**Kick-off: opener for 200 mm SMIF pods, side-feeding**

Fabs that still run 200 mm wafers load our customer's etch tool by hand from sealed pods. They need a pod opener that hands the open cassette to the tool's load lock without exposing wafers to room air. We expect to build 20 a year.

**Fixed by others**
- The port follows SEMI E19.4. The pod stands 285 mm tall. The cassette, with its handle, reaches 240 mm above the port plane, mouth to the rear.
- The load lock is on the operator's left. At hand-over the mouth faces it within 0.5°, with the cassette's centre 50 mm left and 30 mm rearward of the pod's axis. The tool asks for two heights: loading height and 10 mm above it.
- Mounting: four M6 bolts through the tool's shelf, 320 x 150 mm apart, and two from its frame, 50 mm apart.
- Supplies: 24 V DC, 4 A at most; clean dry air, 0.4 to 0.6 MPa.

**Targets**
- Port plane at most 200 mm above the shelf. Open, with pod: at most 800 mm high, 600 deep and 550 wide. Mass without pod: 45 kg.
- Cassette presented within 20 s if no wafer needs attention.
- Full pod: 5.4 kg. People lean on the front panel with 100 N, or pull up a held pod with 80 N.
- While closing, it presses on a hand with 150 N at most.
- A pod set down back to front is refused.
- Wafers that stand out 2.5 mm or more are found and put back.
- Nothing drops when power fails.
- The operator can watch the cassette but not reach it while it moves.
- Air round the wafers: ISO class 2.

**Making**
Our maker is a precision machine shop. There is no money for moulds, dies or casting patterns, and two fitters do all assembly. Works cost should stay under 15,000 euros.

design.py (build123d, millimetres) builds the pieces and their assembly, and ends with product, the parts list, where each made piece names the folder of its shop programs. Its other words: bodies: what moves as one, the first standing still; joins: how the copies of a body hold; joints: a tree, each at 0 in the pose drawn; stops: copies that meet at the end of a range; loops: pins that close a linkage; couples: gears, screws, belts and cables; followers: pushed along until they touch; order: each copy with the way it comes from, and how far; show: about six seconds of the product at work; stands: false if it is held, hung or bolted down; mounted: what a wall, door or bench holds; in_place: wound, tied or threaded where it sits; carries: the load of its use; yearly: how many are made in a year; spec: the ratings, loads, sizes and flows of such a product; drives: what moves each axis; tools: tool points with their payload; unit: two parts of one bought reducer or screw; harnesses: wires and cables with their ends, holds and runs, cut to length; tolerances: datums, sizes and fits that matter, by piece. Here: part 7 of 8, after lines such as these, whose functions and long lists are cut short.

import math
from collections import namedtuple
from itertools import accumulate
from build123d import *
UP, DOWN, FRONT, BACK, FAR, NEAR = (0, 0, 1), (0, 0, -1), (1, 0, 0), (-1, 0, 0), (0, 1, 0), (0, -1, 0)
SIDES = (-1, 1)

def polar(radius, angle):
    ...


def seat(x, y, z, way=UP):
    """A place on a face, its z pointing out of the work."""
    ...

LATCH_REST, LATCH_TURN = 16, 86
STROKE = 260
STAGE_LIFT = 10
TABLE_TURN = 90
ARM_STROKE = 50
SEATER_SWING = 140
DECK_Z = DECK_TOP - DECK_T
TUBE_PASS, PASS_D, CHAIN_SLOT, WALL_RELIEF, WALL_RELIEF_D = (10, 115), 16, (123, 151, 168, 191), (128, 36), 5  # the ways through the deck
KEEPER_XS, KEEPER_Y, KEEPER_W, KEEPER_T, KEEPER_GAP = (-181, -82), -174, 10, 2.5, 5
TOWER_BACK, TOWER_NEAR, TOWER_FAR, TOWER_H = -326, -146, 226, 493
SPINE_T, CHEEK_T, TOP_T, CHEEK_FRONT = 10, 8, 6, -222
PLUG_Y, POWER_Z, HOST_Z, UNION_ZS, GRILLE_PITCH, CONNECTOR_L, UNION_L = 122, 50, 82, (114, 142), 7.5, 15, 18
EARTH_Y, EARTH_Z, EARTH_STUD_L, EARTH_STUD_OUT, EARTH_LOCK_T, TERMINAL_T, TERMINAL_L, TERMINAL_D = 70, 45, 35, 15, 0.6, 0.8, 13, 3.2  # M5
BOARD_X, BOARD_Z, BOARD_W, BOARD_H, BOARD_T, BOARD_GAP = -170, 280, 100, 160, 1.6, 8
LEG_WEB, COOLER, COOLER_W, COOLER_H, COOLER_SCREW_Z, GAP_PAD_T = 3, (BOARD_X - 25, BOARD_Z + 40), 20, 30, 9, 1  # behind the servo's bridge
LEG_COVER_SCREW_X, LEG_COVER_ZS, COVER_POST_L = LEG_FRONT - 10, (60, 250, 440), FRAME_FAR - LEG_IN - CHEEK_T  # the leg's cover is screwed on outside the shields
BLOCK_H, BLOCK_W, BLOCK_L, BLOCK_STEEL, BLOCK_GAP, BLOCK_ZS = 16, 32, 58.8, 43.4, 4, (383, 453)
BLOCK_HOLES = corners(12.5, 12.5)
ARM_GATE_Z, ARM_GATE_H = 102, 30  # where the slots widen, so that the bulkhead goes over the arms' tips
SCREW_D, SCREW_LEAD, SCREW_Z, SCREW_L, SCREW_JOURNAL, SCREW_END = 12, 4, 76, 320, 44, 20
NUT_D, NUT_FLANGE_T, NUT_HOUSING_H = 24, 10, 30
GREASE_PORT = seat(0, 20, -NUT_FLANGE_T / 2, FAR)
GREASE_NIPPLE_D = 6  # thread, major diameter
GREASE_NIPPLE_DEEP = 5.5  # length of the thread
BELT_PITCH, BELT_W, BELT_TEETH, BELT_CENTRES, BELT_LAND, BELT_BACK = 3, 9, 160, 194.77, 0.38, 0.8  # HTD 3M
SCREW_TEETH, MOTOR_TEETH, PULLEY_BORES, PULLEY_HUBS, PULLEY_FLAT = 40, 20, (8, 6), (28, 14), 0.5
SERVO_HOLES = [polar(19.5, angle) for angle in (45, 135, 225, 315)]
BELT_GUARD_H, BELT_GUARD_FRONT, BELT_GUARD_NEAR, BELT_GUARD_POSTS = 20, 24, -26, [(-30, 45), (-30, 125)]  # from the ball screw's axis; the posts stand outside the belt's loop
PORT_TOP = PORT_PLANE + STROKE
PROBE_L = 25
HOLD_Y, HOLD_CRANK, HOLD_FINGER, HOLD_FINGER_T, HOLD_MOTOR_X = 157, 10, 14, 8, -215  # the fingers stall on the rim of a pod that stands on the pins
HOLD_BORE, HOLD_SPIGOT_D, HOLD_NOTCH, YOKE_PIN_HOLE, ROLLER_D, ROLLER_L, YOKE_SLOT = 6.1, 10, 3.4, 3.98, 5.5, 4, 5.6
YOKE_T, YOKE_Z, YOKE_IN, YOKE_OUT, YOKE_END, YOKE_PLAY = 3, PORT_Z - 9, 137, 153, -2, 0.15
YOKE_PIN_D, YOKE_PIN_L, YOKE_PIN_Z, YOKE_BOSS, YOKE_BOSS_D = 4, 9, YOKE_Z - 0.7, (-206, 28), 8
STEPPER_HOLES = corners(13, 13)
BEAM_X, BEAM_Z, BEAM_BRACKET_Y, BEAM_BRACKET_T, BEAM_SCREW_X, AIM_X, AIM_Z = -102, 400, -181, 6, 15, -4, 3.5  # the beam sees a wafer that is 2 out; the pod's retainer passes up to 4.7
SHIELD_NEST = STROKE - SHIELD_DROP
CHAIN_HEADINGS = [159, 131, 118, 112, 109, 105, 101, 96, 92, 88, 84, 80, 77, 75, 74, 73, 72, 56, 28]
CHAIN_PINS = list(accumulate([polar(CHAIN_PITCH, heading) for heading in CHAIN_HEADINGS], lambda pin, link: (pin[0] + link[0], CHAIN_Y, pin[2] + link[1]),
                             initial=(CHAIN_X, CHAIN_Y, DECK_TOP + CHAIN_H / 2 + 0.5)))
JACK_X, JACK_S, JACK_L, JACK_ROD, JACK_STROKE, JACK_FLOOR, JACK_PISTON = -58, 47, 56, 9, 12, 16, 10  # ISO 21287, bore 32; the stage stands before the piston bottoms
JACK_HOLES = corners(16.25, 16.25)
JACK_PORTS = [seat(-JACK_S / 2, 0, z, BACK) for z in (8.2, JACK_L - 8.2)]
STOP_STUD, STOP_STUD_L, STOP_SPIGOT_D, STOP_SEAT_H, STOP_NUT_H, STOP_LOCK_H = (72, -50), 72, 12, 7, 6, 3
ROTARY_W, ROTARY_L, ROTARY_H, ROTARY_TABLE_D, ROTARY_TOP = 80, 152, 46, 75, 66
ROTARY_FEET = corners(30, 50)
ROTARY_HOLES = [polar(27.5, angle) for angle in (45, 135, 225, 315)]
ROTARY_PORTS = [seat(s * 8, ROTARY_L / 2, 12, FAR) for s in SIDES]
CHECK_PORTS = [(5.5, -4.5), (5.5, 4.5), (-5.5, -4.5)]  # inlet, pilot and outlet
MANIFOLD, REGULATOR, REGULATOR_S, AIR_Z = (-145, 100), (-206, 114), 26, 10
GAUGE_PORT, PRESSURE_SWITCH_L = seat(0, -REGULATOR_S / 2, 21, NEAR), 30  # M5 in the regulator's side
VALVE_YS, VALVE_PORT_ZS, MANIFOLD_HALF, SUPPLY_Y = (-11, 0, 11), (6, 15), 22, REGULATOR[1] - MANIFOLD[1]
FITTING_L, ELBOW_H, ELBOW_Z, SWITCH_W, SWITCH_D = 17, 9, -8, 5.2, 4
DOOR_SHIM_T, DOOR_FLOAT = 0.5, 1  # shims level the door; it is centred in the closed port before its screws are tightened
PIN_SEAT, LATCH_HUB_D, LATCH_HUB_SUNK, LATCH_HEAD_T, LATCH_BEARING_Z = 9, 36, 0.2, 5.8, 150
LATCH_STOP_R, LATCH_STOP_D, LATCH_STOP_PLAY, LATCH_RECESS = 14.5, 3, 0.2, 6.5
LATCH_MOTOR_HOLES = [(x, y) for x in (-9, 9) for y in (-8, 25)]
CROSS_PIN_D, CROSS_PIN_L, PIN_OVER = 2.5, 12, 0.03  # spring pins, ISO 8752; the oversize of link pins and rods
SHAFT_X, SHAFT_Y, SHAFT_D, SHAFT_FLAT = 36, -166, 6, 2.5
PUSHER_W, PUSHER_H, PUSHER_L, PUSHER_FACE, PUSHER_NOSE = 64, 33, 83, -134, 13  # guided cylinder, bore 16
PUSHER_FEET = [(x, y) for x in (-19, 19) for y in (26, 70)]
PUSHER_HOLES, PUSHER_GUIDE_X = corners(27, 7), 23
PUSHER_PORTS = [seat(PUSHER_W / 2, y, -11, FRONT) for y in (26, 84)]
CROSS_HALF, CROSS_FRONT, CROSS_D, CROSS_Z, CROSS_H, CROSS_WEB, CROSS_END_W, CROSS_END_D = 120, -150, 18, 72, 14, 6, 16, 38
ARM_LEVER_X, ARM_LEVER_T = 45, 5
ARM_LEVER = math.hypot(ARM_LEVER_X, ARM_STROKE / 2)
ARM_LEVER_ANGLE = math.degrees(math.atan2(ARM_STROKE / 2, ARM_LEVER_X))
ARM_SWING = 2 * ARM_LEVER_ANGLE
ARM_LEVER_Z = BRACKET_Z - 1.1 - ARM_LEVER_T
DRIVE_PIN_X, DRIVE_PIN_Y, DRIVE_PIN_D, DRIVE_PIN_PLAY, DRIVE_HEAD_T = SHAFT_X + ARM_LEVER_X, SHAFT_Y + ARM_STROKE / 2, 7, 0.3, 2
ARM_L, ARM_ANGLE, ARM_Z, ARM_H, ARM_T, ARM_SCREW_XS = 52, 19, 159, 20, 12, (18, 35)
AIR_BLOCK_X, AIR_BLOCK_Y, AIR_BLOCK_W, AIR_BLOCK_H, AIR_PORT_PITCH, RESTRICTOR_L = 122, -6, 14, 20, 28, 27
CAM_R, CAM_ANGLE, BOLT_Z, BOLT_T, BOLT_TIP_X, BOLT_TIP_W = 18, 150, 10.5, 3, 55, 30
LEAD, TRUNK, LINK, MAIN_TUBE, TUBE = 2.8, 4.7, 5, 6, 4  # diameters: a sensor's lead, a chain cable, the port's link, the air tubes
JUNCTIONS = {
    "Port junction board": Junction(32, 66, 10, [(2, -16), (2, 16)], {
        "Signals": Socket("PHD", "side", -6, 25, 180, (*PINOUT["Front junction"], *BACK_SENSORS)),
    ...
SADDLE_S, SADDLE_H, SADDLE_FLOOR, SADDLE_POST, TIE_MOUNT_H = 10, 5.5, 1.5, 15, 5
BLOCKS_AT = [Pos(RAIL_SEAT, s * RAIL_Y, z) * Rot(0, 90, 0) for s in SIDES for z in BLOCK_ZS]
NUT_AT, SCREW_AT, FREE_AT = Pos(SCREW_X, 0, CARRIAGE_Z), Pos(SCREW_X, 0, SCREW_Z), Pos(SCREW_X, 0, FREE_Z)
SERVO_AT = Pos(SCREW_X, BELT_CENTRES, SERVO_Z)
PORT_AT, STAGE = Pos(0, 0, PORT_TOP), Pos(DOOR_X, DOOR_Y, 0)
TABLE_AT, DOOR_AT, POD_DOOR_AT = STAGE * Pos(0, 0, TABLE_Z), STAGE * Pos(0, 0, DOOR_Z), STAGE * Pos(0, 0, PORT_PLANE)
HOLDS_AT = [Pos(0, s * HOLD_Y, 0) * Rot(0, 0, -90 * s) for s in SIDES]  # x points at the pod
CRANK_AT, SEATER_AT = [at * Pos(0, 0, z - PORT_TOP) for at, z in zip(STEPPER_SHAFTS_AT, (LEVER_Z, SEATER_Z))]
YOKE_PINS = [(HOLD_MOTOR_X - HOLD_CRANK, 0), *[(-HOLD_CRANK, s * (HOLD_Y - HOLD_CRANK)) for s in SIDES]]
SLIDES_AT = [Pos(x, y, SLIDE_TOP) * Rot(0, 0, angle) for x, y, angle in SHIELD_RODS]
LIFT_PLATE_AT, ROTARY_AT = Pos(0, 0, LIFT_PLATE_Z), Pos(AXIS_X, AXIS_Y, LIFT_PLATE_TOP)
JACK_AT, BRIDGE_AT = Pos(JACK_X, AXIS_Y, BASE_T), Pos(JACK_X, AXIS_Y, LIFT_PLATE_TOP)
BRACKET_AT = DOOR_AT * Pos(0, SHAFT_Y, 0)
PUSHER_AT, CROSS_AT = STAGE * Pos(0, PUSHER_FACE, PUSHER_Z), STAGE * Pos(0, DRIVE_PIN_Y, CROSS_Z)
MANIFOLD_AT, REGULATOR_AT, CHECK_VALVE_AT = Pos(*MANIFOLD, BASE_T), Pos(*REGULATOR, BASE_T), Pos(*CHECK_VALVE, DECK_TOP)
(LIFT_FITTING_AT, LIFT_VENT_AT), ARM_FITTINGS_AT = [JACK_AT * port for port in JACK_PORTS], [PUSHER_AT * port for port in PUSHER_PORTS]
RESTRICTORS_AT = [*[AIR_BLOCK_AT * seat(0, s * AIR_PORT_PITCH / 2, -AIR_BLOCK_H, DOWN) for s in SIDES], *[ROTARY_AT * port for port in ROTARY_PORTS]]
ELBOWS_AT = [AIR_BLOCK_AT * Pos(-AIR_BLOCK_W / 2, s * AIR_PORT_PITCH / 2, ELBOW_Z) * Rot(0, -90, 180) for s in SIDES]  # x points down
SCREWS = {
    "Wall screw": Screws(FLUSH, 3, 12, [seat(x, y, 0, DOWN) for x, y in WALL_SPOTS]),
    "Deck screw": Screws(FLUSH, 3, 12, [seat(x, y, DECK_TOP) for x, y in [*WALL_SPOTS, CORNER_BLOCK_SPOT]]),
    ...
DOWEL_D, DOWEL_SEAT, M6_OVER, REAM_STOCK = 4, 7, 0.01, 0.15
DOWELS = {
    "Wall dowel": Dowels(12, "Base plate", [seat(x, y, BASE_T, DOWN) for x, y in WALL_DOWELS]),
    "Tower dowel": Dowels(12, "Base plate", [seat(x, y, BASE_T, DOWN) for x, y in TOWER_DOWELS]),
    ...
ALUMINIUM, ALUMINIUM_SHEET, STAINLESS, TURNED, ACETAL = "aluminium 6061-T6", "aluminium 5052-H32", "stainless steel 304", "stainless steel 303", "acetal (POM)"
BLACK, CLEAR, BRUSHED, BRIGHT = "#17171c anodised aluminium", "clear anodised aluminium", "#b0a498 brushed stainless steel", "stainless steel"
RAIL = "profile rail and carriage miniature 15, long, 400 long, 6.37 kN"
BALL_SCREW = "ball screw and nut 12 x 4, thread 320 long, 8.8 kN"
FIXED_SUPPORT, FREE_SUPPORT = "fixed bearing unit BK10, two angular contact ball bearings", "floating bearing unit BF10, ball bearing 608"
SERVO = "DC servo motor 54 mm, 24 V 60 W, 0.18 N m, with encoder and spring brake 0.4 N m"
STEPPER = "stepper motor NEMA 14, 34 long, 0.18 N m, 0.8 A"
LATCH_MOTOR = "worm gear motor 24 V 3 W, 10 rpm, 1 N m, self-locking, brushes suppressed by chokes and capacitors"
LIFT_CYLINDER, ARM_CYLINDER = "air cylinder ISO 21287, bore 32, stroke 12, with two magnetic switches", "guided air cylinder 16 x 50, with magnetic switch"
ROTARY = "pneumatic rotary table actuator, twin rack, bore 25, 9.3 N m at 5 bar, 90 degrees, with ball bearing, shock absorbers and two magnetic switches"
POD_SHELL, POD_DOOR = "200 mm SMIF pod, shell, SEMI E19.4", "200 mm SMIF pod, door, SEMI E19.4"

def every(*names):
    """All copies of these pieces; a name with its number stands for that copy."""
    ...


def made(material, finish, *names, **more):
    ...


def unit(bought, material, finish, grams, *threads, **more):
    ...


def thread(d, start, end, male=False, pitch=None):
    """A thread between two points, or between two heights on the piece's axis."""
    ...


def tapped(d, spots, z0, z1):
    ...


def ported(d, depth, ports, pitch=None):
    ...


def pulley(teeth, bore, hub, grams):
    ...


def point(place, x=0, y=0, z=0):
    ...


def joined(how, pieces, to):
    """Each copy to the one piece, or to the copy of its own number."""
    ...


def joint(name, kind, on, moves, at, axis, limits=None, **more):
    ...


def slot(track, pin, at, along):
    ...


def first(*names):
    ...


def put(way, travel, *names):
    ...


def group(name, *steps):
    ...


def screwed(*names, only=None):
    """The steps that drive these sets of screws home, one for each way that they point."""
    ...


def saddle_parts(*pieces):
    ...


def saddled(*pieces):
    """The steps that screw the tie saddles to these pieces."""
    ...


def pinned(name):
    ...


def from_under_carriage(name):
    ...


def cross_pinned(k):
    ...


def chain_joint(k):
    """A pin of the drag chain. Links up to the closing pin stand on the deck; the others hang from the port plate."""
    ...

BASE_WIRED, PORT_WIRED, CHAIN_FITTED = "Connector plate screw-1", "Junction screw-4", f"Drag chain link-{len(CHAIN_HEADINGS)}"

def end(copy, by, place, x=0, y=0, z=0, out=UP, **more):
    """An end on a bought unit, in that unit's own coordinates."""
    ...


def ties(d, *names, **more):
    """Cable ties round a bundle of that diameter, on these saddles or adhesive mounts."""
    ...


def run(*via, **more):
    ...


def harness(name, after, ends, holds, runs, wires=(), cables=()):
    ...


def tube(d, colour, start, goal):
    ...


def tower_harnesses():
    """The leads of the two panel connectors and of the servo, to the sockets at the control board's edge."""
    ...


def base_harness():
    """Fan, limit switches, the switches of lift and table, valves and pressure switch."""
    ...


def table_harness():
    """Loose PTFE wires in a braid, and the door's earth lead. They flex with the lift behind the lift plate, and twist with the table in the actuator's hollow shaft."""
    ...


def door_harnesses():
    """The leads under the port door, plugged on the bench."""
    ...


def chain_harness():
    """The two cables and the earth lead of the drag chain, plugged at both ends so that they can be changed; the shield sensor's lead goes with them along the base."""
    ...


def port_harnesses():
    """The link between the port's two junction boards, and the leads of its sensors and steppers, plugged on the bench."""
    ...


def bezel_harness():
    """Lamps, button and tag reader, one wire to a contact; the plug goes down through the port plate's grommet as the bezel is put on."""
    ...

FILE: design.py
def air_harnesses():
    """Supply and exhaust; then from the three valves to the table, the lift and the arms. Each tube is cut longer by the depth of its two fittings."""
    exhaust, supply = (end(copy, "fitting", seat(TOWER_BACK, PLUG_Y, z, FRONT), z=UNION_L) for copy, z in zip(every("Air union"), UNION_ZS))
    regulator = [end("Regulator-1", "fitting", REGULATOR_AT, s * REGULATOR_S / 2, 0, AIR_Z, (s, 0, 0)) for s in SIDES]
    vent, feed = (end("Valve manifold-1", "fitting", MANIFOLD_AT, -MANIFOLD_HALF, s * SUPPLY_Y, AIR_Z, BACK) for s in SIDES)
    table, lift, arms = ([end("Valve manifold-1", "fitting", MANIFOLD_AT, MANIFOLD_HALF, y, z, FRONT) for z in VALVE_PORT_ZS] for y in VALVE_YS)
    restrictors = [end(copy, "fitting", at, z=RESTRICTOR_L) for copy, at in zip(every("Restrictor"), RESTRICTORS_AT)]
    check = {name: end("Check valve-1", "fitting", CHECK_VALVE_AT, x, y, out=DOWN) for name, (x, y) in zip(("inlet", "pilot", "outlet"), CHECK_PORTS)}

    def single(name, after, d, colour, start, goal, *via):
        return harness(name, after, {"from": start, "to": goal}, {}, [run("from", *via, "to")], cables=[tube(d, colour, "from", "to")])

    return [
        single("Air supply", BASE_WIRED, MAIN_TUBE, "blue", supply, regulator[0], 180, (-268, 124, 126), (-248, 118, 62), (-239, 114, 28)),
        single("Air feed", "Regulator-1", MAIN_TUBE, "blue", regulator[1], feed, 26),
        single("Air exhaust", BASE_WIRED, MAIN_TUBE, "grey", vent, exhaust, 205, (-214, 85, 16), (-246, 92, 42), (-274, 120, 96)),
        single("Table turn air", BASE_WIRED, TUBE, "red", table[0], restrictors[3], 170, (-60, 89, 14), (0, 92, 24)),
        single("Table return air", BASE_WIRED, TUBE, "red", table[1], restrictors[2], 145, (-24, 89, 30)),
        harness("Lift air", BASE_WIRED, {"raise": lift[0], "lower": lift[1], **check, "cylinder": end("Lift fitting-1", "fitting", LIFT_FITTING_AT, z=FITTING_L)},
                {**ties(8.3, "lift tubes 1", "lift tubes 2"), **ties(TUBE, "lift feed")},
                [run("raise", 85, "lift tubes 1"), run("lower", 85, "lift tubes 1"), run("cylinder", 60, "lift feed", 140, (-100, 72, 30), "lift tubes 1"),
                 run("lift tubes 1", 100, "lift tubes 2", cover="ties"), run("lift tubes 2", 120, (92, 78, 32), "inlet"), run("lift tubes 2", 110, (80, 84, 38), "pilot"),
                 run("lift tubes 2", 110, (71, 74, 34), "outlet")],
                cables=[tube(TUBE, "red", *pair) for pair in (("raise", "inlet"), ("lower", "pilot"), ("outlet", "cylinder"))]),
        harness("Arms air", BASE_WIRED, {"spread": arms[0], "close": arms[1], "near": {**restrictors[0], "after": "@door"}, "far": {**restrictors[1], "after": "@door"}},
                {**ties(2 * TUBE, "arm tubes"), **ties(2 * TUBE, "deck", after="Deck screw-1")},
                [run("spread", 69, "arm tubes"), run("close", 69, "arm tubes"), run("arm tubes", 218, (0, TUBE_PASS[1], 30), (*TUBE_PASS, DECK_Z), (40, TUBE_PASS[1], 82), (100, 106, 79), "deck"),
                 run("deck", 306, (128, 0, 74), (146, -70, 74), (138, -116, 74), (108, -112, 74), "near"),
                 run("deck", 278, (124, 0, 74), (141, -50, 74), (134, -90, 74), (110, -86, 74), "far")],
                cables=[tube(TUBE, "red", "close", "near"), tube(TUBE, "red", "spread", "far")]),
        *[single(f"Arm cylinder {name} air", "Straight fitting-1", TUBE, "black", end(f"Elbow fitting-{k + 1}", "fitting", ELBOWS_AT[k], FITTING_L, 0, ELBOW_H, FRONT),
                 end(f"Straight fitting-{k + 1}", "fitting", ARM_FITTINGS_AT[k], z=FITTING_L), *via)
          for k, (name, *via) in enumerate((("close", 130, (68, -110, 97)), ("spread", 105, (62, -70, 100))))]]


ARM_PIECES = ("Arm shaft", "Arm lever", "Drive pin", "Drive sleeve", "Arm block", "Arm slide", "Link pin", "Arm link", "Protection rod", "Shaft spacer")
HOLD_PIECES = ("Hold-down shaft", "Hold-down latch", "Hold-down lever")
CHAIN_BODIES = ["frame", *[f"chain link {k + 1}" for k in range(len(CHAIN_HEADINGS))], "port"]
CHAIN_CLOSED, CHAIN_SAG = 17, 2
CHAIN_FREE = (3, 8, CHAIN_CLOSED)
PAYLOAD_KG, LATCH_TORQUE, HAND_NEWTONS = 5.4, 1.7, 100  # a full pod; the most that SEMI E19.4 allows; an operator who leans on the bezel
STAGE_HOME = {"table": -TABLE_TURN, "arms": ARM_STROKE}

product = {
    "name": "200 mm SMIF pod opener",
    "yearly": 20,
    "pieces": {
        **made(ALUMINIUM, BLACK, "Base plate", "Near wall", "Far wall", "Front wall", "Corner block", "Foot plate", "Foot angle", "Leg wall", "Carriage arm", "Port plate",
               "Beam bracket", "Cassette sensor bracket", "Lift bridge", "Table plate", "Door post", "Port door", "Latch motor plate", "Air block", "Arm bracket", "Push plate", "Crosshead", "Arm block",
               "Arm slide", "Arm link", "Sensor holder", "Stop seat", "Hold-down latch", "Hold-down lever", "Hold-down crank", "Deck", "Top plate", "Arm beam", "Near port rib", "Far port rib"),
        **made(ALUMINIUM, BLACK, "Arm lever", threads=tapped(5, [polar(ARM_LEVER, ARM_LEVER_ANGLE - ARM_ANGLE)], -ARM_LEVER_T / 2, ARM_LEVER_T / 2)),
        **made(ALUMINIUM, CLEAR, "Spine", threads=[thread(5, (0, EARTH_Y, EARTH_Z), (SPINE_T, EARTH_Y, EARTH_Z))]),
        **made(ALUMINIUM, CLEAR, "Cheek", "Carriage plate", "Nut housing", "Lower riser", "Upper riser", "Servo bridge", "Lift plate", "Heat block"),
        **made(ALUMINIUM_SHEET, BLACK, "Bulkhead", "Tower wing", "Shutter plate"),
        **made(STAINLESS, BRUSHED, "Base cover", "Top cover", "Column cover", "Leg cover", "Back cover", "Connector plate", "Upper shield", "Lower shield"),
        **made(STAINLESS, BRIGHT, "Belt guard", "Groove clip", "Keeper strip", "Hold-down yoke"),
        **made(TURNED, BRIGHT, "Hold-down shaft", "Shield rod", "Stop nut", "Stop lock nut", "Registration pin", "Latch hub", "Drive sleeve",
               "Table stop post", "Shaft spacer", "Crank pin", "Docking pin", "Latch flag"),
        **made(TURNED, BRIGHT, "Drive pin", threads=[thread(5, ARM_LEVER_Z - CROSS_Z - 2, ARM_LEVER_Z - CROSS_Z + ARM_LEVER_T, male=True)]),
        **made("stainless steel 17-4PH", BRIGHT, "Latch pin", "Arm shaft", "Link pin", "Protection rod"),  # from bar that is bought aged, H1025
        **made("stainless steel 440C", "ground steel", "Lift post"),
        **made(ACETAL, "black plastic", "Bezel", "Reader hood", "Near rear guide", "Far rear guide", "Hold-down bearing", "Yoke guide", "Crank tray", "Shield slide", "Cable clamp"),
        **made("PA12", "black paint", "Motor cover"),
        **made("PEEK", "#b9a888 plastic", "Seater arm"),
        **made("PC", "#3a332e clear", "Window"),
        **made("FR4", "green plastic", "Control board", *JUNCTIONS),
        **{name: {"bought": f"{kind.standard} M{kind.d}x{kind.length}", "finish": BRIGHT} for name, kind in SCREWS.items()},
        "Bulkhead nut": {"bought": "CLINCH M3"},
        "Shield nut": {"bought": "CLINCH M3"},
        "Slide nut": {"bought": "ISO4032 M3", "finish": BRIGHT},
        **{name: {"bought": f"ISO2338 {DOWEL_D}x{kind.length}", "finish": BRIGHT} for name, kind in DOWELS.items()},
        "Latch stop pin": {"bought": f"ISO2338 {LATCH_STOP_D}x10"},
        "Yoke roller": unit(f"plain sleeve bush {YOKE_PIN_D} x {ROLLER_D} x {ROLLER_L}, plastic", "filled pa6 with solid lubricant", "dark grey plastic", 0.06),
        "Cross pin": unit(f"slotted spring pin ISO 8752 {CROSS_PIN_D} x {CROSS_PIN_L}, heavy duty, 4.38 kN", "stainless steel 420", BRIGHT, 0.274, flexible=True),
        "Stop stud": {"bought": f"ROD M8x{STOP_STUD_L}"},
        "Earth stud": {"bought": f"ROD M5x{EARTH_STUD_L}", "finish": BRIGHT},
        **{name: {"bought": "ISO4032 M5", "finish": BRIGHT} for name in ("Earth nut", "Home stop nut")},
        **{name: {"bought": "ISO7089 M5", "finish": BRIGHT} for name in ("Earth washer", "Door washer")},
        "Door shim": unit(f"shim ring DIN 988 6 x 12 x {DOOR_SHIM_T}, A2", STAINLESS, BRIGHT, 0.33),
        "Ring terminal": unit("crimp ring terminal DIN 46234 5-1, tinned", "copper", "nickel", 0.7),

        "Earth lock washer": unit("serrated lock washer DIN 6798 A 5.3, A2", STAINLESS, BRIGHT, 0.2),
        "Keeper spacer": unit(f"round spacer M4 x {KEEPER_GAP}, plain, outside 6, A2", STAINLESS, BRIGHT, 0.65),
        "Thermal pad": unit(f"self-adhesive thermal pad {COOLER_W} x {COOLER_H} x 1.25, 3 W/mK", "silicone rubber", "grey rubber", 1.2),
        "Upper bumper": {"bought": "FOOT 10x3"},
        "Lower bumper": {"bought": "FOOT 10x3"},
        "Latch bearing inner ring": {"bought": "BEARING 6801"},
        "Latch bearing outer ring": {"bought": "BEARING 6801"},
        "Weld stud": unit("weld stud ISO 13918 PT M3 x 10, A2", STAINLESS, BRIGHT, 0.6, thread(3, 1, 10, male=True)),
        **{name: unit(f"hexagon standoff M3 x {length}, male and female", "brass", "nickel", length / 5, thread(3, -4.5, 0, male=True), thread(3, max(length - 6, 1), length))
           for name, length in (("Standoff", BOARD_GAP), ("Guard standoff", BELT_GUARD_H), ("Cover standoff", COVER_POST_L), ("Saddle standoff", SADDLE_POST),
                                ("Port junction standoff", JUNCTIONS["Port junction board"].gap), ("Junction standoff", JUNCTIONS["Back junction board"].gap))},
        "Tie saddle": unit("cable tie saddle 10 x 10 for an M3 screw and 2.5 ties", "PA6", "black plastic", 0.4),
        "Screen clip": unit("metal P-clip 4.8 mm, 10 wide, M4, unlined, for a cable's screen", STAINLESS, BRIGHT, 2.5),
        "Port grommet": unit("nylon snap-in grommet for a 16 hole in 3 thick, bore 13.6", "PA6", "black plastic", 0.5),
        **{name: unit("serrated lock washer DIN 6798 A 4.3, A2", STAINLESS, BRIGHT, 0.1) for name in ("Shutter lock washer", "Screen lock washer")},
        "Rod washer": unit("large washer ISO7093 M4, 12 x 1, A2", STAINLESS, BRIGHT, 0.78),
        "Grease nipple": unit("grease nipple M6, DIN 71412 A, straight", "zinc steel", "zinc steel", 3.1, thread(GREASE_NIPPLE_D, -GREASE_NIPPLE_DEEP, 0, male=True)),
        "Fan": unit("fan 60 x 25, 24 V 2 W, 38 m3/h", "PBT-GF30", "black plastic", 64),
        "Power connector": unit("panel plug M12, A-coded, 4 pins, 4 A, with leads", "brass", "nickel", 18, thread(16, -CONNECTOR_L, 0, male=True, pitch=1.5)),
        "Host connector": unit("panel socket M12, A-coded, 8 pins, 2 A, with leads", "brass", "nickel", 18, thread(16, -CONNECTOR_L, 0, male=True, pitch=1.5)),
        "Connector nut": unit("panel nut M16 x 1.5", "brass", "nickel", 3, thread(16, 0, 3, pitch=1.5)),
        "Air union": unit("push-in bulkhead union for 6 mm tube", "brass", "nickel", 20, thread(14, -UNION_L, 0, male=True, pitch=1)),
        "Union nut": unit("panel nut M14 x 1", "brass", "nickel", 3, thread(14, 0, 4, pitch=1)),
        "Profile rail": unit(RAIL, "bearing steel", "ground steel", 424),
        "Rail block": unit(RAIL, "bearing steel", "ground steel", 92, *tapped(3, BLOCK_HOLES, BLOCK_H, BLOCK_H - 4)),
        "Ball screw": unit(BALL_SCREW, "bearing steel", "bright steel", 300, thread(SCREW_D, 0, SCREW_L, male=True, pitch=SCREW_LEAD), thread(10, -SCREW_JOURNAL, -30, male=True, pitch=1)),
        "Ball nut": unit(BALL_SCREW, "bearing steel", "grey steel", 137, thread(SCREW_D, -NUT_FLANGE_T, 30, pitch=SCREW_LEAD), *ported(6, 7, [GREASE_PORT])),
        "Fixed support": unit(FIXED_SUPPORT, "steel C45", "blackened steel", 328),
        "Fixed support bearing": unit(FIXED_SUPPORT, "bearing steel", "ground steel", 34),
        "Bearing lock nut": unit("bearing lock nut M10 x 1", "steel C45", "blackened steel", 9, thread(10, 0, 8, pitch=1)),
        "Free support": unit(FREE_SUPPORT, "steel C45", "blackened steel", 234),
        "Free support bearing": unit(FREE_SUPPORT, "bearing steel", "ground steel", 13),
        "Circlip": unit("external retaining ring 8, DIN 471", "spring steel", "blackened steel", 0.2, flexible=True),
        "Screw pulley": pulley(SCREW_TEETH, PULLEY_BORES[0], PULLEY_HUBS[0], 48),
        "Motor pulley": pulley(MOTOR_TEETH, PULLEY_BORES[1], PULLEY_HUBS[1], 10.6),
        "Timing belt": unit(f"timing belt HTD 3M, 3 mm pitch, 9 wide, endless, {BELT_TEETH * BELT_PITCH} long, {BELT_TEETH} teeth", "rubber", "black rubber", 9.4, flexible=True),
        "Servo motor case": unit(SERVO, "steel", "black paint", 1250, *tapped(4, SERVO_HOLES, 0, 8)),
        "Servo motor shaft": unit(SERVO, "steel", "bright steel", 12),
        "Stepper motor case": unit(STEPPER, "steel", "black paint", 160, *tapped(3, STEPPER_HOLES, 0, 4)),
        "Stepper motor shaft": unit(STEPPER, "steel", "bright steel", 5),
        "Latch motor case": unit(LATCH_MOTOR, "zinc", "zinc steel", 147, *tapped(3, LATCH_MOTOR_HOLES, 0, -5)),
        "Latch motor shaft": unit(LATCH_MOTOR, "steel", "bright steel", 9),
        "Tag reader": unit("infrared tag reader head, 5 V 0.2 W", "ABS", "black plastic", 5),
        "Ready lamp": unit("LED indicator 8 mm, green, 24 V 0.3 W", "PC", "#2fae8a plastic", 3, thread(8, -20, 0, male=True, pitch=0.75)),
        "Fault lamp": unit("LED indicator 8 mm, red, 24 V 0.3 W", "PC", "#8a3028 plastic", 3, thread(8, -20, 0, male=True, pitch=0.75)),
        "Push button": unit("push button 12 mm, momentary, 24 V 0.1 A", "PA6", "black plastic", 5, thread(12, -20, 0, male=True, pitch=0.75)),
        "Small panel nut": unit("panel nut M8 x 0.75", "brass", "nickel", 3, thread(8, 0, 4, pitch=0.75)),
        "Large panel nut": unit("panel nut M12 x 0.75", "brass", "nickel", 1, thread(12, 0, 2, pitch=0.75)),
        "Limit switch": unit("inductive proximity limit and home switch, block 12 x 13 x 27, range 4 mm, 24 V 0.3 W", "PBT-GF30", "dark grey plastic", 8),
        **{name: unit("inductive proximity home switch M5, range 1.5 mm, 24 V 0.2 W", STAINLESS, BRIGHT, 3, thread(5, 0, PROBE_L, male=True, pitch=0.5))
           for name in ("Yoke sensor", "Latch sensor")},
        "Seater sensor": unit("diffuse optical home sensor M5, 24 V 0.4 W", STAINLESS, BRIGHT, 3, thread(5, 0, PROBE_L, male=True, pitch=0.5)),
        **{name: unit("diffuse optical sensor M5, 24 V 0.4 W", STAINLESS, BRIGHT, 3, thread(5, 0, PROBE_L, male=True, pitch=0.5)) for name in ("Pod sensor", "Shield sensor")},
        "Sensor nut": unit("lock nut M5 x 0.5", STAINLESS, BRIGHT, 0.7, thread(5, 0, 2.5, pitch=0.5)),
        "Grommet": unit("nylon snap-in grommet for a 16 hole in 5 thick, bore 13.6", "PA6", "black plastic", 0.6),
        "Lift switch": unit(LIFT_CYLINDER, "PA6", "black plastic", 1),
        "Table switch": unit(ROTARY, "PA6", "black plastic", 1),
        "Arm switch": unit(ARM_CYLINDER, "PA6", "black plastic", 1),
        "Lift fitting": unit("push-in fitting G1/8 for 4 mm tube, with flow restrictor", "brass", "nickel", 10, thread(9.73, -6, 0, male=True, pitch=0.907)),
        "Lift vent": unit("sintered breather filter G1/8", "brass", "nickel", 7, thread(9.73, -6, 0, male=True, pitch=0.907)),
        "Straight fitting": unit("straight push-in fitting M5 for 4 mm tube", "PBT-GF30", "dark grey plastic", 2, thread(5, -3.5, 0, male=True)),
        "Elbow fitting": unit("swivel push-in elbow M5 for 4 mm tube", "PBT-GF30", "black plastic", 3.5, thread(5, -3.5, 0, male=True)),
        **{name: unit("retro-reflective laser sensor, 24 V 0.7 W", "ABS", "black plastic", 20, *[thread(3, (s * BEAM_SCREW_X, 0, 0), (s * BEAM_SCREW_X, 6, 0)) for s in SIDES])
           for name in ("Beam sensor", "Cassette sensor")},
        "Reflector": unit("self-adhesive reflective tape 12 x 225", "PET", "dark grey plastic", 1.7),
        "Cassette reflector": unit("self-adhesive reflective tape 20 x 30", "PET", "dark grey plastic", 0.4),
        "Arm sensor": unit("inductive proximity sensor M8, non-flush, range 6 mm on all metals, 24 V 0.3 W", "PBT-GF30", "white plastic", 12, thread(8, -4, 12, male=True, pitch=1)),
        **{f"Drag chain {part}": unit("drag chain 9 x 16 inside, R 38, pitch 20", "PA6-GF30", "black plastic", 1.9) for part in ("foot", "link", "head")},
        "Tie mount": unit("self-adhesive cable tie mount 19 x 19", "PA6", "white plastic", 1),
        "Lift bush": unit("linear ball bush 12 x 21 x 30, flanged, 410 N", "bearing steel", "ground steel", 76),
        "Lift cylinder body": unit(LIFT_CYLINDER, "aluminium", CLEAR, 261, *tapped(6, JACK_HOLES, 0, 12), *ported(9.73, 7.5, JACK_PORTS, 0.907)),
        "Lift cylinder rod": unit(LIFT_CYLINDER, STAINLESS, BRIGHT, 38, thread(8, JACK_L + JACK_ROD, JACK_L + JACK_ROD - 14)),
        "Rotary actuator body": unit(ROTARY, "aluminium", BLACK, 1700, *tapped(6, ROTARY_FEET, 0, 10), *ported(5, 5, ROTARY_PORTS)),
        "Rotary actuator table": unit(ROTARY, "aluminium", BLACK, 400, *tapped(6, ROTARY_HOLES, ROTARY_TOP, ROTARY_TOP - 10)),
        "Arm cylinder body": unit(ARM_CYLINDER, "aluminium", BLACK, 370, *tapped(5, PUSHER_FEET, PUSHER_H / 2, PUSHER_H / 2 - 10), *ported(5, 5, PUSHER_PORTS)),
        "Arm cylinder rod": unit(ARM_CYLINDER, "steel", "chrome", 210, *[thread(5, (x, 0, z), (x, 7.5, z)) for x, z in PUSHER_HOLES]),
        "Valve manifold": unit("manifold with three 5/3 double solenoid valves, 10 wide, 24 V 0.4 W each, on one 8-way socket", "aluminium", CLEAR, 210),
        "Regulator": unit("miniature air pressure regulator, 0.5 to 7 bar", "PBT-GF30", "grey plastic", 45, *ported(5, 5, [GAUGE_PORT])),
        "Pressure switch": unit("electronic pressure switch M5, 0 to 10 bar, set to 3.5 bar, 24 V 0.3 W", STAINLESS, BRIGHT, 12, thread(5, -4, 0, male=True)),
        "Check valve": unit("piloted check valve for 4 mm tube", "aluminium", BLACK, 50),
        "Restrictor": unit("push-in fitting M5 for 4 mm tube, with flow restrictor", "PBT-GF30", "#d9772b plastic", 5, thread(5, -4, 0, male=True)),
        "Arm bush": unit("flanged plain bush 6 x 8 x 8, flange 12, plastic", "filled pa6 with solid lubricant", "dark grey plastic", 0.35),
        "Pod shell": unit(POD_SHELL, "PC", "clear", 1150, prop=True),
        "Pod handle": unit(POD_SHELL, "PC", "#23222e plastic", 50, prop=True),
        "Pod flange": unit(POD_SHELL, "PC", "#23222e plastic", 280, prop=True),
        "Pod retainer": unit(POD_SHELL, "PC", "#23222e plastic", 45, prop=True),
        "Pod door": unit(POD_DOOR, "PC", "black plastic", 230, prop=True),
        "Pod door lid": unit(POD_DOOR, "PC", "black plastic", 160, prop=True),
        "Pod door liner": unit(POD_DOOR, STAINLESS, BRIGHT, 180, prop=True),
        "Pod gasket": unit(POD_DOOR, "TPE", "black rubber", 8, prop=True),
        "Pod locating pin": unit(POD_DOOR, STAINLESS, BRIGHT, 3.5, prop=True),
        "Pod cam": unit(POD_DOOR, ACETAL, "white plastic", 22, prop=True),
        "Pod latch plate": unit(POD_DOOR, ACETAL, "black plastic", 40, prop=True),
        "Cassette": unit("wafer cassette 200 mm, 25 slots", "PP", "#d4d6e6 plastic", 420, prop=True),
        "Wafer": unit("silicon wafer 200 mm, notched", "crystal silicon", "#4a4d5c paint", 53, prop=True),
    },
    "bodies": {
        "frame": ["Base plate-1"],
        "port": every("Carriage plate", "Carriage arm", "Rail block", "Nut housing", "Ball nut", "Port plate", "Shutter plate", "Bezel", "Reader hood", "Tag reader", "Ready lamp",
                      "Fault lamp", "Push button", "Near rear guide", "Far rear guide", "Hold-down bearing", "Yoke guide", "Stepper motor case", "Beam bracket", "Beam sensor",
                      "Upper shield", "Shield nut", "Window-1", "Shield rod", "Pod shell", "Pod handle", "Pod flange", "Pod retainer", "Carriage screw", "Carriage arm screw",
                      "Nut housing screw", "Ball nut screw", "Port plate screw", "Shutter screw", "Bezel ear screw", "Bezel screw", "Hood screw", "Rear guide screw",
                      "Stepper screw", "Yoke guide screw", "Beam bracket screw", "Beam sensor screw", "Shield screw", "Shield rod screw", "Drag chain head",
                      "Chain screw-3", "Chain screw-4", "Small panel nut", "Large panel nut", "Yoke sensor", "Seater sensor", "Pod sensor",
                      "Port junction board", "Back junction board", "Port junction standoff", *every("Junction standoff")[:2], *every("Junction screw")[:4], "Tie mount-2", *saddle_parts("Port plate", "Bezel"),
                      *every("Sensor nut")[:4], "Grease nipple", "Carriage dowel", "Port plate dowel", "Groove clip", "Groove clip screw", "Port grommet", "Rod washer", "Rod washer screw",
                      "Shutter lock washer", "Aiming screw", "Docking pin", "Docking pin screw", "Motor cover", "Motor cover screw", "Near port rib", "Far port rib",
                      "Port rib screw", "Crank tray", "Crank tray screw", "Cassette sensor bracket", "Cassette sensor", "Earth lock washer-3", "Ring terminal-3", "Earth screw-1"),
        "ball screw": every("Ball screw", "Fixed support bearing", "Bearing lock nut", "Free support bearing", "Circlip", "Screw pulley", "Pulley set screw-1", "Pulley set screw-2"),
        "servo rotor": every("Servo motor shaft", "Motor pulley", "Pulley set screw-3", "Pulley set screw-4"),
        "lower shield": every("Lower shield", "Window-2", "Shield slide", "Weld stud", "Slide nut"),
        "crank": every("Stepper motor shaft-1", "Hold-down crank", "Crank pin-1", "Yoke roller-1", "Stepper set screw-1"),
        "yoke": every("Hold-down yoke"),
        **{f"{side} hold-down": [*[f"{name}-{k}" for name in HOLD_PIECES], f"Crank pin-{k + 1}", f"Yoke roller-{k + 1}", f"Hold-down set screw-{k}", f"Hold-down set screw-{k + 2}"]
           for k, side in ((1, "near"), (2, "far"))},
        "seater": every("Stepper motor shaft-2", "Seater arm", "Seater set screw"),
        "stage": every("Lift plate", "Lift bridge", "Lift bush", "Lift cylinder rod", "Rotary actuator body", "Stop stud", "Stop nut", "Stop lock nut", "Lift bush screw",
                       "Lift rod screw", "Lift bridge screw", "Rotary actuator screw", "Table switch", "Restrictor-3", "Restrictor-4", "Stage foot screw", "Actuator dowel",
                       "Saddle standoff-3", *saddle_parts("Stage post")),
        "table": every("Rotary actuator table", "Table plate", "Door post", "Port door", "Registration pin", "Latch bearing outer ring", "Latch motor plate", "Latch motor case",
                       "Air block", "Arm bracket", "Arm bush", "Arm cylinder body", "Sensor holder", "Arm sensor", "Pod door", "Pod door lid", "Pod gasket", "Cassette",
                       "Pod locating pin", "Wafer", "Table screw", "Door post screw", "Port door screw", "Latch motor screw", "Latch plate screw", "Arm bracket screw", "Arm cylinder screw",
                       "Sensor holder screw", "Air block screw", "Restrictor-1", "Restrictor-2", "Elbow fitting", "Straight fitting", "Arm switch", "Latch stop pin", "Arm bracket dowel",
                       "Arm beam", "Arm beam screw", *saddle_parts("Table plate"), "Pod door liner", "Table dowel", "Home stop screw", "Home stop nut", "Door shim", "Door washer",
                       "Latch sensor", "Sensor nut-5", "Sensor nut-6", "Earth lock washer-4", "Ring terminal-4", "Earth screw-2",
                       "Door junction board", *every("Junction standoff")[2:], *every("Junction screw")[4:], *every("Tie mount")[2:]),
        "door latch": every("Latch motor shaft", "Latch hub", "Latch pin", "Latch bearing inner ring", "Latch flag", "Flag set screw", "Pod cam"),
        "back latch plate": ["Pod latch plate-1"],
        "mouth latch plate": ["Pod latch plate-2"],
        "crosshead": every("Arm cylinder rod", "Push plate", "Crosshead", "Push plate screw", "Crosshead screw"),
        **{f"{side} arm": [*[f"{name}-{k}" for name in ARM_PIECES], f"Cross pin-{k}", f"Cross pin-{k + 2}", f"Arm slide screw-{2 * k - 1}", f"Arm slide screw-{2 * k}"]
           for k, side in ((1, "left"), (2, "right"))},
        **{body: [copy] for body, copy in zip(CHAIN_BODIES[1:], every("Drag chain link"))},
    },
    "joins": [
        *joined("press", "Bulkhead nut", "Bulkhead"), *joined("press", "Shield nut", "Upper shield"), *joined("press", "Hold-down bearing", "Port plate"),
        *joined("press", "Stop seat", "Deck"), *joined("press", "Registration pin", "Port door"), *joined("press", "Latch pin", "Latch hub"),
        *joined("press", "Latch bearing outer ring", "Port door"), *joined("press", "Latch bearing inner ring", "Latch hub"), *joined("press", "Arm bush", "Arm beam"),
        *joined("press", "Link pin", "Arm slide"), *joined("press", "Link pin", "Arm link"), *joined("snap", "Circlip", "Ball screw"),
        *joined("press", "Protection rod", "Arm link"), *joined("press", "Cross pin", "Arm shaft"),
        *[[pin, hub, "press"] for pin, hub in zip(every("Cross pin"), every("Arm lever", "Arm block"))],
        *[[pin, lever, "press"] for pin, lever in zip(every("Crank pin"), every("Hold-down crank", "Hold-down lever"))],
        *[join for name, kind in DOWELS.items() for join in joined("press", name, kind.through)], *joined("press", "Latch stop pin", "Port door"),
        *joined("weld", "Weld stud", "Lower shield"), ["Window-1", "Upper shield-1", "glue"], ["Window-2", "Lower shield-1", "glue"],
        *joined("glue", "Upper bumper", "Top plate"), *joined("glue", "Lower bumper", "Lower riser"), *joined("glue", "Reflector", "Leg wall"), *joined("glue", "Cassette reflector", "Bulkhead"),
        *joined("glue", "Thermal pad", "Heat block"), *joined("snap", "Grommet", "Deck"), *joined("snap", "Port grommet", "Port plate"),
        *[[pad, face, "glue"] for pad, face in zip(every("Tie mount"), every("Deck", "Stepper motor case-1", "Port door", "Port door"))],
        *joined("rests", "Pod door", "Port door"), *joined("rests", "Cassette", "Pod door lid"), *joined("rests", "Wafer", "Cassette"), *joined("rests", "Pod shell", "Port plate"),
    ],
    "joints": [
        joint("elevator", "slide", "frame", "port", point(BLOCKS_AT[0], z=BLOCK_H), UP, (-STROKE, 0), after=STAGE_HOME),
        joint("ball screw", "hinge", "frame", "ball screw", point(SCREW_AT), UP),
        joint("servo", "hinge", "frame", "servo rotor", point(SERVO_AT), UP),
        joint("lower shield", "slide", "port", "lower shield", point(SLIDES_AT[0]), UP, (0, SHIELD_NEST)),
        joint("hold-down", "hinge", "port", "crank", point(CRANK_AT), UP, (0, 180)),
        joint("yoke", "slide", "port", "yoke", [0, YOKE_OUT, YOKE_Z], FRONT, (0, 2 * HOLD_CRANK)),
        joint("near hold-down", "hinge", "port", "near hold-down", point(HOLDS_AT[0], z=PORT_TOP), UP, (-90, 0)),
        joint("far hold-down", "hinge", "port", "far hold-down", point(HOLDS_AT[1], z=PORT_TOP), UP, (0, 90)),
        joint("seater", "hinge", "port", "seater", point(SEATER_AT), UP, (0, SEATER_SWING)),
        joint("stage lift", "slide", "frame", "stage", point(JACK_AT, z=JACK_L), UP, (0, STAGE_LIFT)),
        joint("table", "hinge", "stage", "table", point(ROTARY_AT, z=ROTARY_H), UP, (-TABLE_TURN, 0)),
        joint("door latch", "hinge", "table", "door latch", point(STAGE, z=LATCH_BEARING_Z), UP, (-LATCH_TURN, 0)),
        joint("back latch plate", "slide", "table", "back latch plate", point(POD_DOOR_AT, z=BOLT_Z), FAR, (0, CAM_R / 2)),
        joint("mouth latch plate", "slide", "table", "mouth latch plate", point(POD_DOOR_AT, z=BOLT_Z), NEAR, (0, CAM_R / 2)),
        joint("arms", "slide", "table", "crosshead", point(PUSHER_AT), NEAR, (0, ARM_STROKE)),
        joint("left arm", "hinge", "table", "left arm", point(BRACKET_AT, -SHAFT_X), UP, (0, ARM_SWING)),
        joint("right arm", "hinge", "table", "right arm", point(BRACKET_AT, SHAFT_X), UP, (-ARM_SWING, 0)),
        *[chain_joint(k) for k in (*range(CHAIN_CLOSED), *range(len(CHAIN_HEADINGS), CHAIN_CLOSED, -1))],
    ],
    "stops": [
        {"joint": "elevator", "at": 0, "between": ["Carriage plate-1", "Upper bumper-1"]},
        {"joint": "elevator", "at": -STROKE, "between": ["Carriage plate-1", "Lower bumper-1"]},
        {"joint": "lower shield", "at": 0, "between": ["Shield slide-1", "Rod washer-1"]},
        {"joint": "lower shield", "at": SHIELD_NEST, "between": ["Shield slide-1", "Port plate-1"]},
        {"joint": "stage lift", "at": 0, "between": ["Stop nut-1", "Stop seat-1"]},
        {"joint": "stage lift", "at": STAGE_LIFT, "between": ["Lift cylinder rod-1", "Lift cylinder body-1"]},
        {"joint": "table", "at": 0, "between": ["Table plate-1", "Table stop post-1"]},
        {"joint": "table", "at": -TABLE_TURN, "between": ["Home stop screw-1", "Table stop post-1"]},
        *[{"joint": "door latch", "at": end, "between": ["Latch hub-1", "Latch stop pin-1"]} for end in (-LATCH_TURN, 0)],
        *[{"joint": "arms", "at": end, "between": ["Arm cylinder rod-1", "Arm cylinder body-1"]} for end in (0, ARM_STROKE)],
    ],
    "loops": [
        *[slot("yoke", body, [x, y, YOKE_Z + YOKE_T / 2], FAR) for body, (x, y) in zip(("crank", "near hold-down", "far hold-down"), YOKE_PINS)],
        *[slot("crosshead", body, point(CROSS_AT, s * DRIVE_PIN_X, 0, CROSS_WEB / 2), FRONT) for body, s in zip(("left arm", "right arm"), SIDES)],
        *[slot(body, "door latch", point(POD_DOOR_AT, *polar(s * CAM_R, CAM_ANGLE), BOLT_Z + BOLT_T / 2), FRONT) for body, s in zip(("mouth latch plate", "back latch plate"), SIDES)],
        {"between": CHAIN_BODIES[CHAIN_CLOSED:CHAIN_CLOSED + 2], "at": list(CHAIN_PINS[CHAIN_CLOSED]), "axis": list(FAR)},
    ],
    "couples": [
        {"follows": "ball screw", "drive": "elevator", "ratio": -360 / SCREW_LEAD, "between": ["Ball screw-1", "Ball nut-1"], "unit": True},
        {"follows": "servo", "drive": "ball screw", "between": ["Motor pulley-1", "Screw pulley-1"], "belt": "Timing belt-1"},
    ],
    "followers": [{"joint": "lower shield", "between": ["Shield slide-1", "Deck-1"], "toward": -1}],
    "drives": [
        {"joint": "elevator", "by": ["Servo motor case-1", "Servo motor shaft-1"], "rated": 450, "peak": 500, "speed": 35, "brake": True},  # upward; downward it gives 25 N
        {"joint": "hold-down", "by": ["Stepper motor case-1", "Stepper motor shaft-1"], "rated": 0.09, "peak": 0.14, "speed": 180, "brake": False},
        {"joint": "seater", "by": ["Stepper motor case-2", "Stepper motor shaft-2"], "rated": 0.09, "peak": 0.14, "speed": 90, "brake": False},
        {"joint": "door latch", "by": ["Latch motor case-1", "Latch motor shaft-1"], "rated": 1, "peak": LATCH_TORQUE, "speed": 60, "brake": False},
        {"joint": "stage lift", "by": ["Lift cylinder body-1", "Lift cylinder rod-1"], "rated": 400, "peak": 480, "speed": 20, "brake": False},
        {"joint": "table", "by": ["Rotary actuator body-1", "Rotary actuator table-1"], "rated": 4.6, "peak": 9.3, "speed": 45, "brake": False},
        {"joint": "arms", "by": ["Arm cylinder body-1", "Arm cylinder rod-1"], "rated": 75, "peak": 100, "speed": 50, "brake": False},
    ],
    "tools": [{"on": "Port door-1", "at": point(POD_DOOR_AT, 30), "payload_kg": PAYLOAD_KG}],
    "carries": [{"on": ["Port door-1"], "newtons": round(9.81 * PAYLOAD_KG)}],
    "stands": False, "mounted": ["Base plate-1", "Foot plate-1"],  # bolted to the process tool's shelf and frame
    # Supplies: 24 V DC, 4 A from the host tool, by the power connector to the board's fuse. Clean dry air, 4 to 6 bar, by the upper union; the lower one is the exhaust.
    # The host connector brings the serial line and both channels of the emergency stop. Each channel holds a force-guided relay; either relay cuts motors and valves
    # and opens the brake's own circuit. The controller reads their break contacts, and starts only if both have dropped.
    # Without current the valves centre: the lift's vents behind its piloted check valve, the table's feeds both sides so that it pushes no more, and the arms' shuts. The lift sinks by its weight alone.
    # The servo's bridge gives 3 A upward; downward a resistor holds it to 0.16 A, so that the port closes with about 120 N, its weight included.
    # The loose lower shield comes down first and feels for a hand: the port turns back if the shield sensor doesn't see it land, or if the encoder lags.
    # Sensors, lamps and fan lie behind a fuse of 0.75 A, and the windings behind their bridges' limits; wires behind the 4 A fuse alone are AWG22 or thicker.
    # The tool's bonding lead goes on the earth stud of the spine; two leads of 0.75 mm2 bond port plate and port door to it, over serrated washers that cut the anodising.
    # The tool's filtered air comes in by the open side at overpressure; the fan draws it on, down through the deck and past the drives. The tool's shelf ends at the base's edge.
    # The arms' two tubes slide over the deck as the table turns; their loop is long enough to pass round the stop seat with the table at home.
    "harnesses": [*tower_harnesses(), base_harness(), table_harness(), *door_harnesses(), chain_harness(), *port_harnesses(), bezel_harness(), *air_harnesses()],
    "order": [
        first("Base plate"),
        put(UP, 80, "Near wall", "Far wall", "Front wall"), *screwed("Wall screw"), pinned("Wall dowel"),
        put(UP, 40, "Corner block"), *screwed("Side screw"), put(NEAR, 30, "Shield sensor"), put(NEAR, 30, "Sensor nut-7"),
        put(UP, 80, "Lift cylinder body", "Lift cylinder rod", "Lift switch"), *screwed("Lift cylinder screw"), put(BACK, 30, "Lift fitting", "Lift vent"),
        put(UP, 80, "Lift post"), *screwed("Lift post screw"),
        group("stage", first("Lift plate"), *screwed("Stage foot screw"), put(UP, 60, "Lift bridge"), *screwed("Lift bridge screw"),
              put(UP, 80, "Rotary actuator body", "Rotary actuator table", "Table switch"), pinned("Actuator dowel"), *screwed("Rotary actuator screw"),
              put(FAR, 30, "Restrictor-3", "Restrictor-4"), put(UP, 80, "Stop stud", "Saddle standoff-3"), *saddled("Stage post")),
        put(UP, 80, "@stage"), put(UP, 80, "Lift bush"), *screwed("Lift rod screw", "Lift bush screw"),  # each bush finds its place on its post before it is screwed down
        group("screw", first("Ball screw", "Ball nut"), put(UP, 80, "Nut housing"), *screwed("Ball nut screw"), put(FAR, 20, "Grease nipple"),
              put(DOWN, 80, "Fixed support", "Fixed support bearing"), put(DOWN, 40, "Bearing lock nut"), put(UP, 30, "Free support", "Free support bearing"), put(UP, 20, "Circlip"),
              put(DOWN, 30, "Screw pulley"), *screwed("Pulley set screw", only=(1, 2))),
        group("carriage", first("Carriage plate"), put(FRONT, 30, "Carriage arm"), *screwed("Carriage arm screw"), pinned("Carriage dowel"),
              put(FRONT, 150, "@screw"), *screwed("Nut housing screw")),
        group("elevator", first("Spine"), put(FRONT, 30, "Profile rail"), *screwed("Rail screw"), put(UP, 150, "Rail block-1", "Rail block-3"), put(UP, 80, "Rail block-2", "Rail block-4"),
              put(FRONT, 40, "Fan", "Limit switch"), *screwed("Fan screw", "Limit switch screw"), put(FRONT, 40, "Lower riser", "Upper riser"), put(FRONT, 30, "Lower bumper"),
              *[put(BACK, 40, piece) for piece in ("Earth stud", "Earth lock washer-1", "Earth nut-1")],
              *[put(FRONT, 30, piece) for piece in ("Earth lock washer-2", "Ring terminal-1", "Ring terminal-2", "Earth nut-3")],
              put(FRONT, 60, "@carriage"), *screwed("Carriage screw", "Support screw")),
        put(UP, 100, "@elevator"), *screwed("Tower foot screw", only=(1, 2, 3, 4)),
        group("servo", first("Servo bridge"), put(UP, 40, "Servo motor case", "Servo motor shaft"), *screwed("Servo screw"), put(DOWN, 40, "Motor pulley"),
              *screwed("Pulley set screw", only=(3, 4))),
        put(FAR, 80, "@servo"), {"put": ["Timing belt-1"], "in_place": "wound"}, *screwed("Servo bridge screw"),  # the endless belt is slipped under the pulleys' free ends
        from_under_carriage("Guard standoff"), put(FRONT, 90, "Belt guard"), from_under_carriage("Belt guard screw"),
        put(UP, 90, "Valve manifold", "Regulator", *every("Saddle standoff")[:2]), *screwed("Air unit screw"), put(NEAR, 20, "Pressure switch"), *saddled("Base plate", "Base posts"),
        group("leg", first("Leg wall"), put(FAR, 20, "Standoff", "Cover standoff", *every("Saddle standoff")[3:], "Heat block"), *screwed("Heat block screw"), put(FAR, 10, "Thermal pad"),
              put(FAR, 20, "Control board"), *screwed("Board screw"), put(NEAR, 10, "Reflector"),
              *saddled("Leg wall", "Leg posts"), put(FAR, 20, "Cable clamp"), *screwed("Cable clamp screw")),
        group("cheek", first("Cheek"), *saddled("Cheek")),
        put(UP, 500, "@leg"), put(NEAR, 80, "@cheek"), *screwed("Tower foot screw", only=(5, 6, 7, 8)), *screwed("Spine screw"), pinned("Tower dowel"),
        group("connectors", first("Connector plate"), put(BACK, 30, "Power connector", "Host connector", "Air union"), put(FRONT, 30, "Connector nut", "Union nut")),
        put(BACK, 40, "@connectors"), *screwed("Connector plate screw"),  # base and tower are wired and piped now, while deck, bulkhead and covers are off
        put(UP, 20, "Screen lock washer"), put(UP, 20, "Screen clip"), *screwed("Screen clip screw"),
        group("foot", first("Foot plate"), put(UP, 30, "Foot angle"), *screwed("Foot screw", "Levelling screw"),
              put(UP, 70, "Keeper spacer"), put(UP, 70, "Keeper strip"), *screwed("Keeper screw")),
        put(NEAR, 40, "@foot"), *screwed("Angle screw"),
        group("deck", first("Deck"), put(UP, 20, "Stop seat", "Table stop post", "Check valve", "Tie mount-1", "Grommet"), *screwed("Check valve screw", "Stop post screw")),
        {"put": ["@deck"], "path": [[0, 0, 50], [450, 0, 0]]}, *screwed("Deck screw"), pinned("Deck dowel"), *screwed("Post top screw"),
        put(UP, 30, "Stop nut"), put(UP, 30, "Stop lock nut"),
        group("bulkhead", first("Bulkhead"), put(FAR, 10, *every("Bulkhead nut")[:3]), put(NEAR, 10, *every("Bulkhead nut")[3:]), put(FRONT, 10, "Cassette reflector")),
        {"put": ["@bulkhead"], "path": [[0, 0, PORT_TOP - ARM_GATE_Z - 2], [100, 0, 0], [0, 0, 150]]}, *screwed("Bulkhead screw"),
        group("top", first("Top plate"), put(DOWN, 10, "Upper bumper")),
        put(UP, 30, "@top"), *screwed("Top plate screw"),
        put(FAR, 90, "Leg cover"), *screwed("Leg cover screw"),
        group("home stop", first("Home stop screw"), put(NEAR, 30, "Home stop nut")),
        group("table", first("Table plate"), put(UP, 20, "Door post"), *screwed("Door post screw"), *saddled("Table plate"), put(FAR, 30, "@home stop")),
        put(UP, 60, "@table"), pinned("Table dowel"), *screwed("Table screw"), put(UP, 10, "Door shim"),
        *[group(f"arm {k}", first(f"Arm slide-{k}"), put(UP, 30, f"Link pin-{k}"), put(UP, 20, f"Arm link-{k}"), put(UP, 20, f"Protection rod-{k}"),
                put(DOWN, 30, f"Arm block-{k}"), *screwed("Arm slide screw", only=(2 * k - 1, 2 * k))) for k in (1, 2)],
        *[group(f"shaft {k}", first(f"Arm shaft-{k}"), put(UP, 70, f"Arm lever-{k}"), cross_pinned(k)) for k in (1, 2)],
        group("beam", first("Arm beam"), put(UP, 20, "Arm bush-1", "Arm bush-2"), put(DOWN, 20, "Arm bush-3", "Arm bush-4"), put(DOWN, 70, "@shaft 1"), put(DOWN, 70, "@shaft 2"),
              put(UP, 40, "Shaft spacer")),
        group("arms", first("Arm bracket"), put(UP, 40, "@beam"), *screwed("Arm beam screw"),
              put(DOWN, 30, "Arm cylinder body", "Arm cylinder rod", "Arm switch"), *screwed("Arm cylinder screw"),
              put(DOWN, 50, "Push plate"), *screwed("Push plate screw"), put(NEAR, 40, "Crosshead"), *screwed("Crosshead screw"), put(NEAR, 50, "Drive sleeve"), put(DOWN, 60, "Drive pin"),
              put(BACK, 40, "Sensor holder"), *screwed("Sensor holder screw"), put(BACK, 40, "Arm sensor")),
        group("latch hub", first("Latch hub"), put(UP, 20, "Latch pin"), put(DOWN, 20, "Latch bearing inner ring", "Latch bearing outer ring")),
        group("latch motor", first("Latch motor plate"), put(DOWN, 30, "Latch motor case", "Latch motor shaft"), *screwed("Latch motor screw"),
              put(UP, 30, "Latch flag"), *screwed("Flag set screw"), put(DOWN, 30, "Latch sensor"), put(DOWN, 30, "Sensor nut-5", "Sensor nut-6")),
        group("air block", first("Air block"), put(DOWN, 20, "Restrictor-1", "Restrictor-2"), put(BACK, 20, "Elbow fitting")),
        group("door", first("Port door"), put(UP, 20, "Registration pin", "Latch stop pin"), put(UP, 40, "@latch hub"), put(DOWN, 30, "@latch motor"), *screwed("Latch plate screw"),
              put(DOWN, 20, *every("Junction standoff")[2:], *every("Tie mount")[2:]), put(DOWN, 20, "Door junction board"), *screwed("Junction screw", only=(5, 6)),
              put(DOWN, 20, "Earth lock washer-4"), put(DOWN, 20, "Ring terminal-4"), *screwed("Earth screw", only=(2,)),
              put(DOWN, 40, "@air block"), *screwed("Air block screw"), put(NEAR, 120, "@arms"), *screwed("Arm bracket screw"), pinned("Arm bracket dowel"), put(FRONT, 30, "Straight fitting")),
        put(UP, 120, "@door"), put(UP, 20, "Door washer"), *screwed("Port door screw"),
        put(UP, 30, "Pod door", "Pod door lid", "Pod door liner", "Pod gasket", "Pod locating pin", "Pod cam", "Pod latch plate"),
        put(UP, 40, "@arm 1"), put(UP, 40, "@arm 2"), cross_pinned(3), cross_pinned(4),
        group("cassette", first("Cassette"), put(NEAR, 220, "Wafer")),
        {"put": ["@cassette"], "path": [[0, 0, 4], [0, 20, 0], [0, 0, 320]]},
        group("port", first("Port plate"), put(UP, 30, "Near port rib", "Far port rib"), *screwed("Port rib screw"),
              put(UP, 40, "Hold-down bearing", "Near rear guide", "Far rear guide"), *screwed("Rear guide screw"),
              *[put(UP, 30, f"Stepper motor case-{k}", f"Stepper motor shaft-{k}") for k in (1, 2)], *screwed("Stepper screw"),
              put(DOWN, 20, "Beam bracket", "Cassette sensor bracket"), *screwed("Beam bracket screw"), put(DOWN, 20, "Beam sensor", "Cassette sensor"), *screwed("Beam sensor screw", "Aiming screw"),
              put(UP, 30, "Yoke sensor", "Seater sensor"), put(DOWN, 30, "Pod sensor"), put(UP, 30, *every("Sensor nut")[:3]), put(DOWN, 30, "Sensor nut-4"),
              put(UP, 20, "Port grommet", "Tie mount-2", *every("Junction standoff")[:2]), put(DOWN, 20, "Port junction standoff"), *saddled("Port plate"),
              put(DOWN, 20, "Port junction board"), put(UP, 40, "Back junction board"), *screwed("Junction screw", only=(1, 2, 3, 4)),
              put(DOWN, 10, "Groove clip"), *screwed("Groove clip screw"),  # the port is wired before the clips and the yoke shut its grooves
              put(UP, 60, "Hold-down shaft"), put(DOWN, 20, "Hold-down lever", "Hold-down crank", "Seater arm"),
              *screwed("Stepper set screw", "Seater set screw"), *screwed("Hold-down set screw", only=(3, 4)), put(DOWN, 20, "Hold-down yoke"), put(DOWN, 20, "Yoke roller"), put(DOWN, 20, "Crank pin"),
              put(DOWN, 20, "Yoke guide", "Crank tray"), *screwed("Yoke guide screw", "Crank tray screw"),
              put(DOWN, 20, "Docking pin"), *screwed("Docking pin screw"), put(UP, 60, "Motor cover"), *screwed("Motor cover screw")),
        put(FRONT, 450, "@port"), *screwed("Port plate screw"), pinned("Port plate dowel"),
        group("lower shield", first("Lower shield"), put(BACK, 20, *every("Weld stud")[:4]), put(NEAR, 20, *every("Weld stud")[4:]), put(BACK, 20, "Window-2"),
              put(BACK, 20, "Shield slide-1", "Shield slide-2"), put(NEAR, 20, "Shield slide-3"), put(BACK, 30, *every("Slide nut")[:4]), put(NEAR, 30, *every("Slide nut")[4:]),
              put(DOWN, 180, "Shield rod"), put(DOWN, 20, "Rod washer"), *screwed("Rod washer screw")),
        put(FRONT, 300, "@lower shield"), *screwed("Shield rod screw"),
        put(FAR, 60, "Drag chain foot", "Drag chain head"), *screwed("Chain screw"), *[{"put": [link], "in_place": "opened"} for link in every("Drag chain link")],  # the chain comes as one length
        put(DOWN, 20, "Earth lock washer-3"), put(DOWN, 20, "Ring terminal-3"), *screwed("Earth screw", only=(1,)),

        group("upper shield", first("Upper shield"), put(BACK, 30, "Window-1"), put(DOWN, 10, "Shield nut")),
        put(FRONT, 300, "@upper shield"), *screwed("Shield screw"),
        group("bezel", first("Bezel"), put(UP, 30, "Ready lamp", "Fault lamp", "Push button", "Tag reader"), put(UP, 20, "Reader hood"), *screwed("Hood screw"),
              put(DOWN, 40, "Small panel nut", "Large panel nut"), *saddled("Bezel")),
        put(UP, 40, "@bezel"), *screwed("Bezel ear screw"), {"put": every("Bezel screw"), "path": [[0, 0, -330], [60, 0, 0]]},
        put(NEAR, 40, "Shutter plate"), put(UP, 10, "Shutter lock washer"), *screwed("Shutter screw"),
        put(UP, 500, "Column cover"),
        put(BACK, 40, "Back cover"), *screwed("Back screw"),
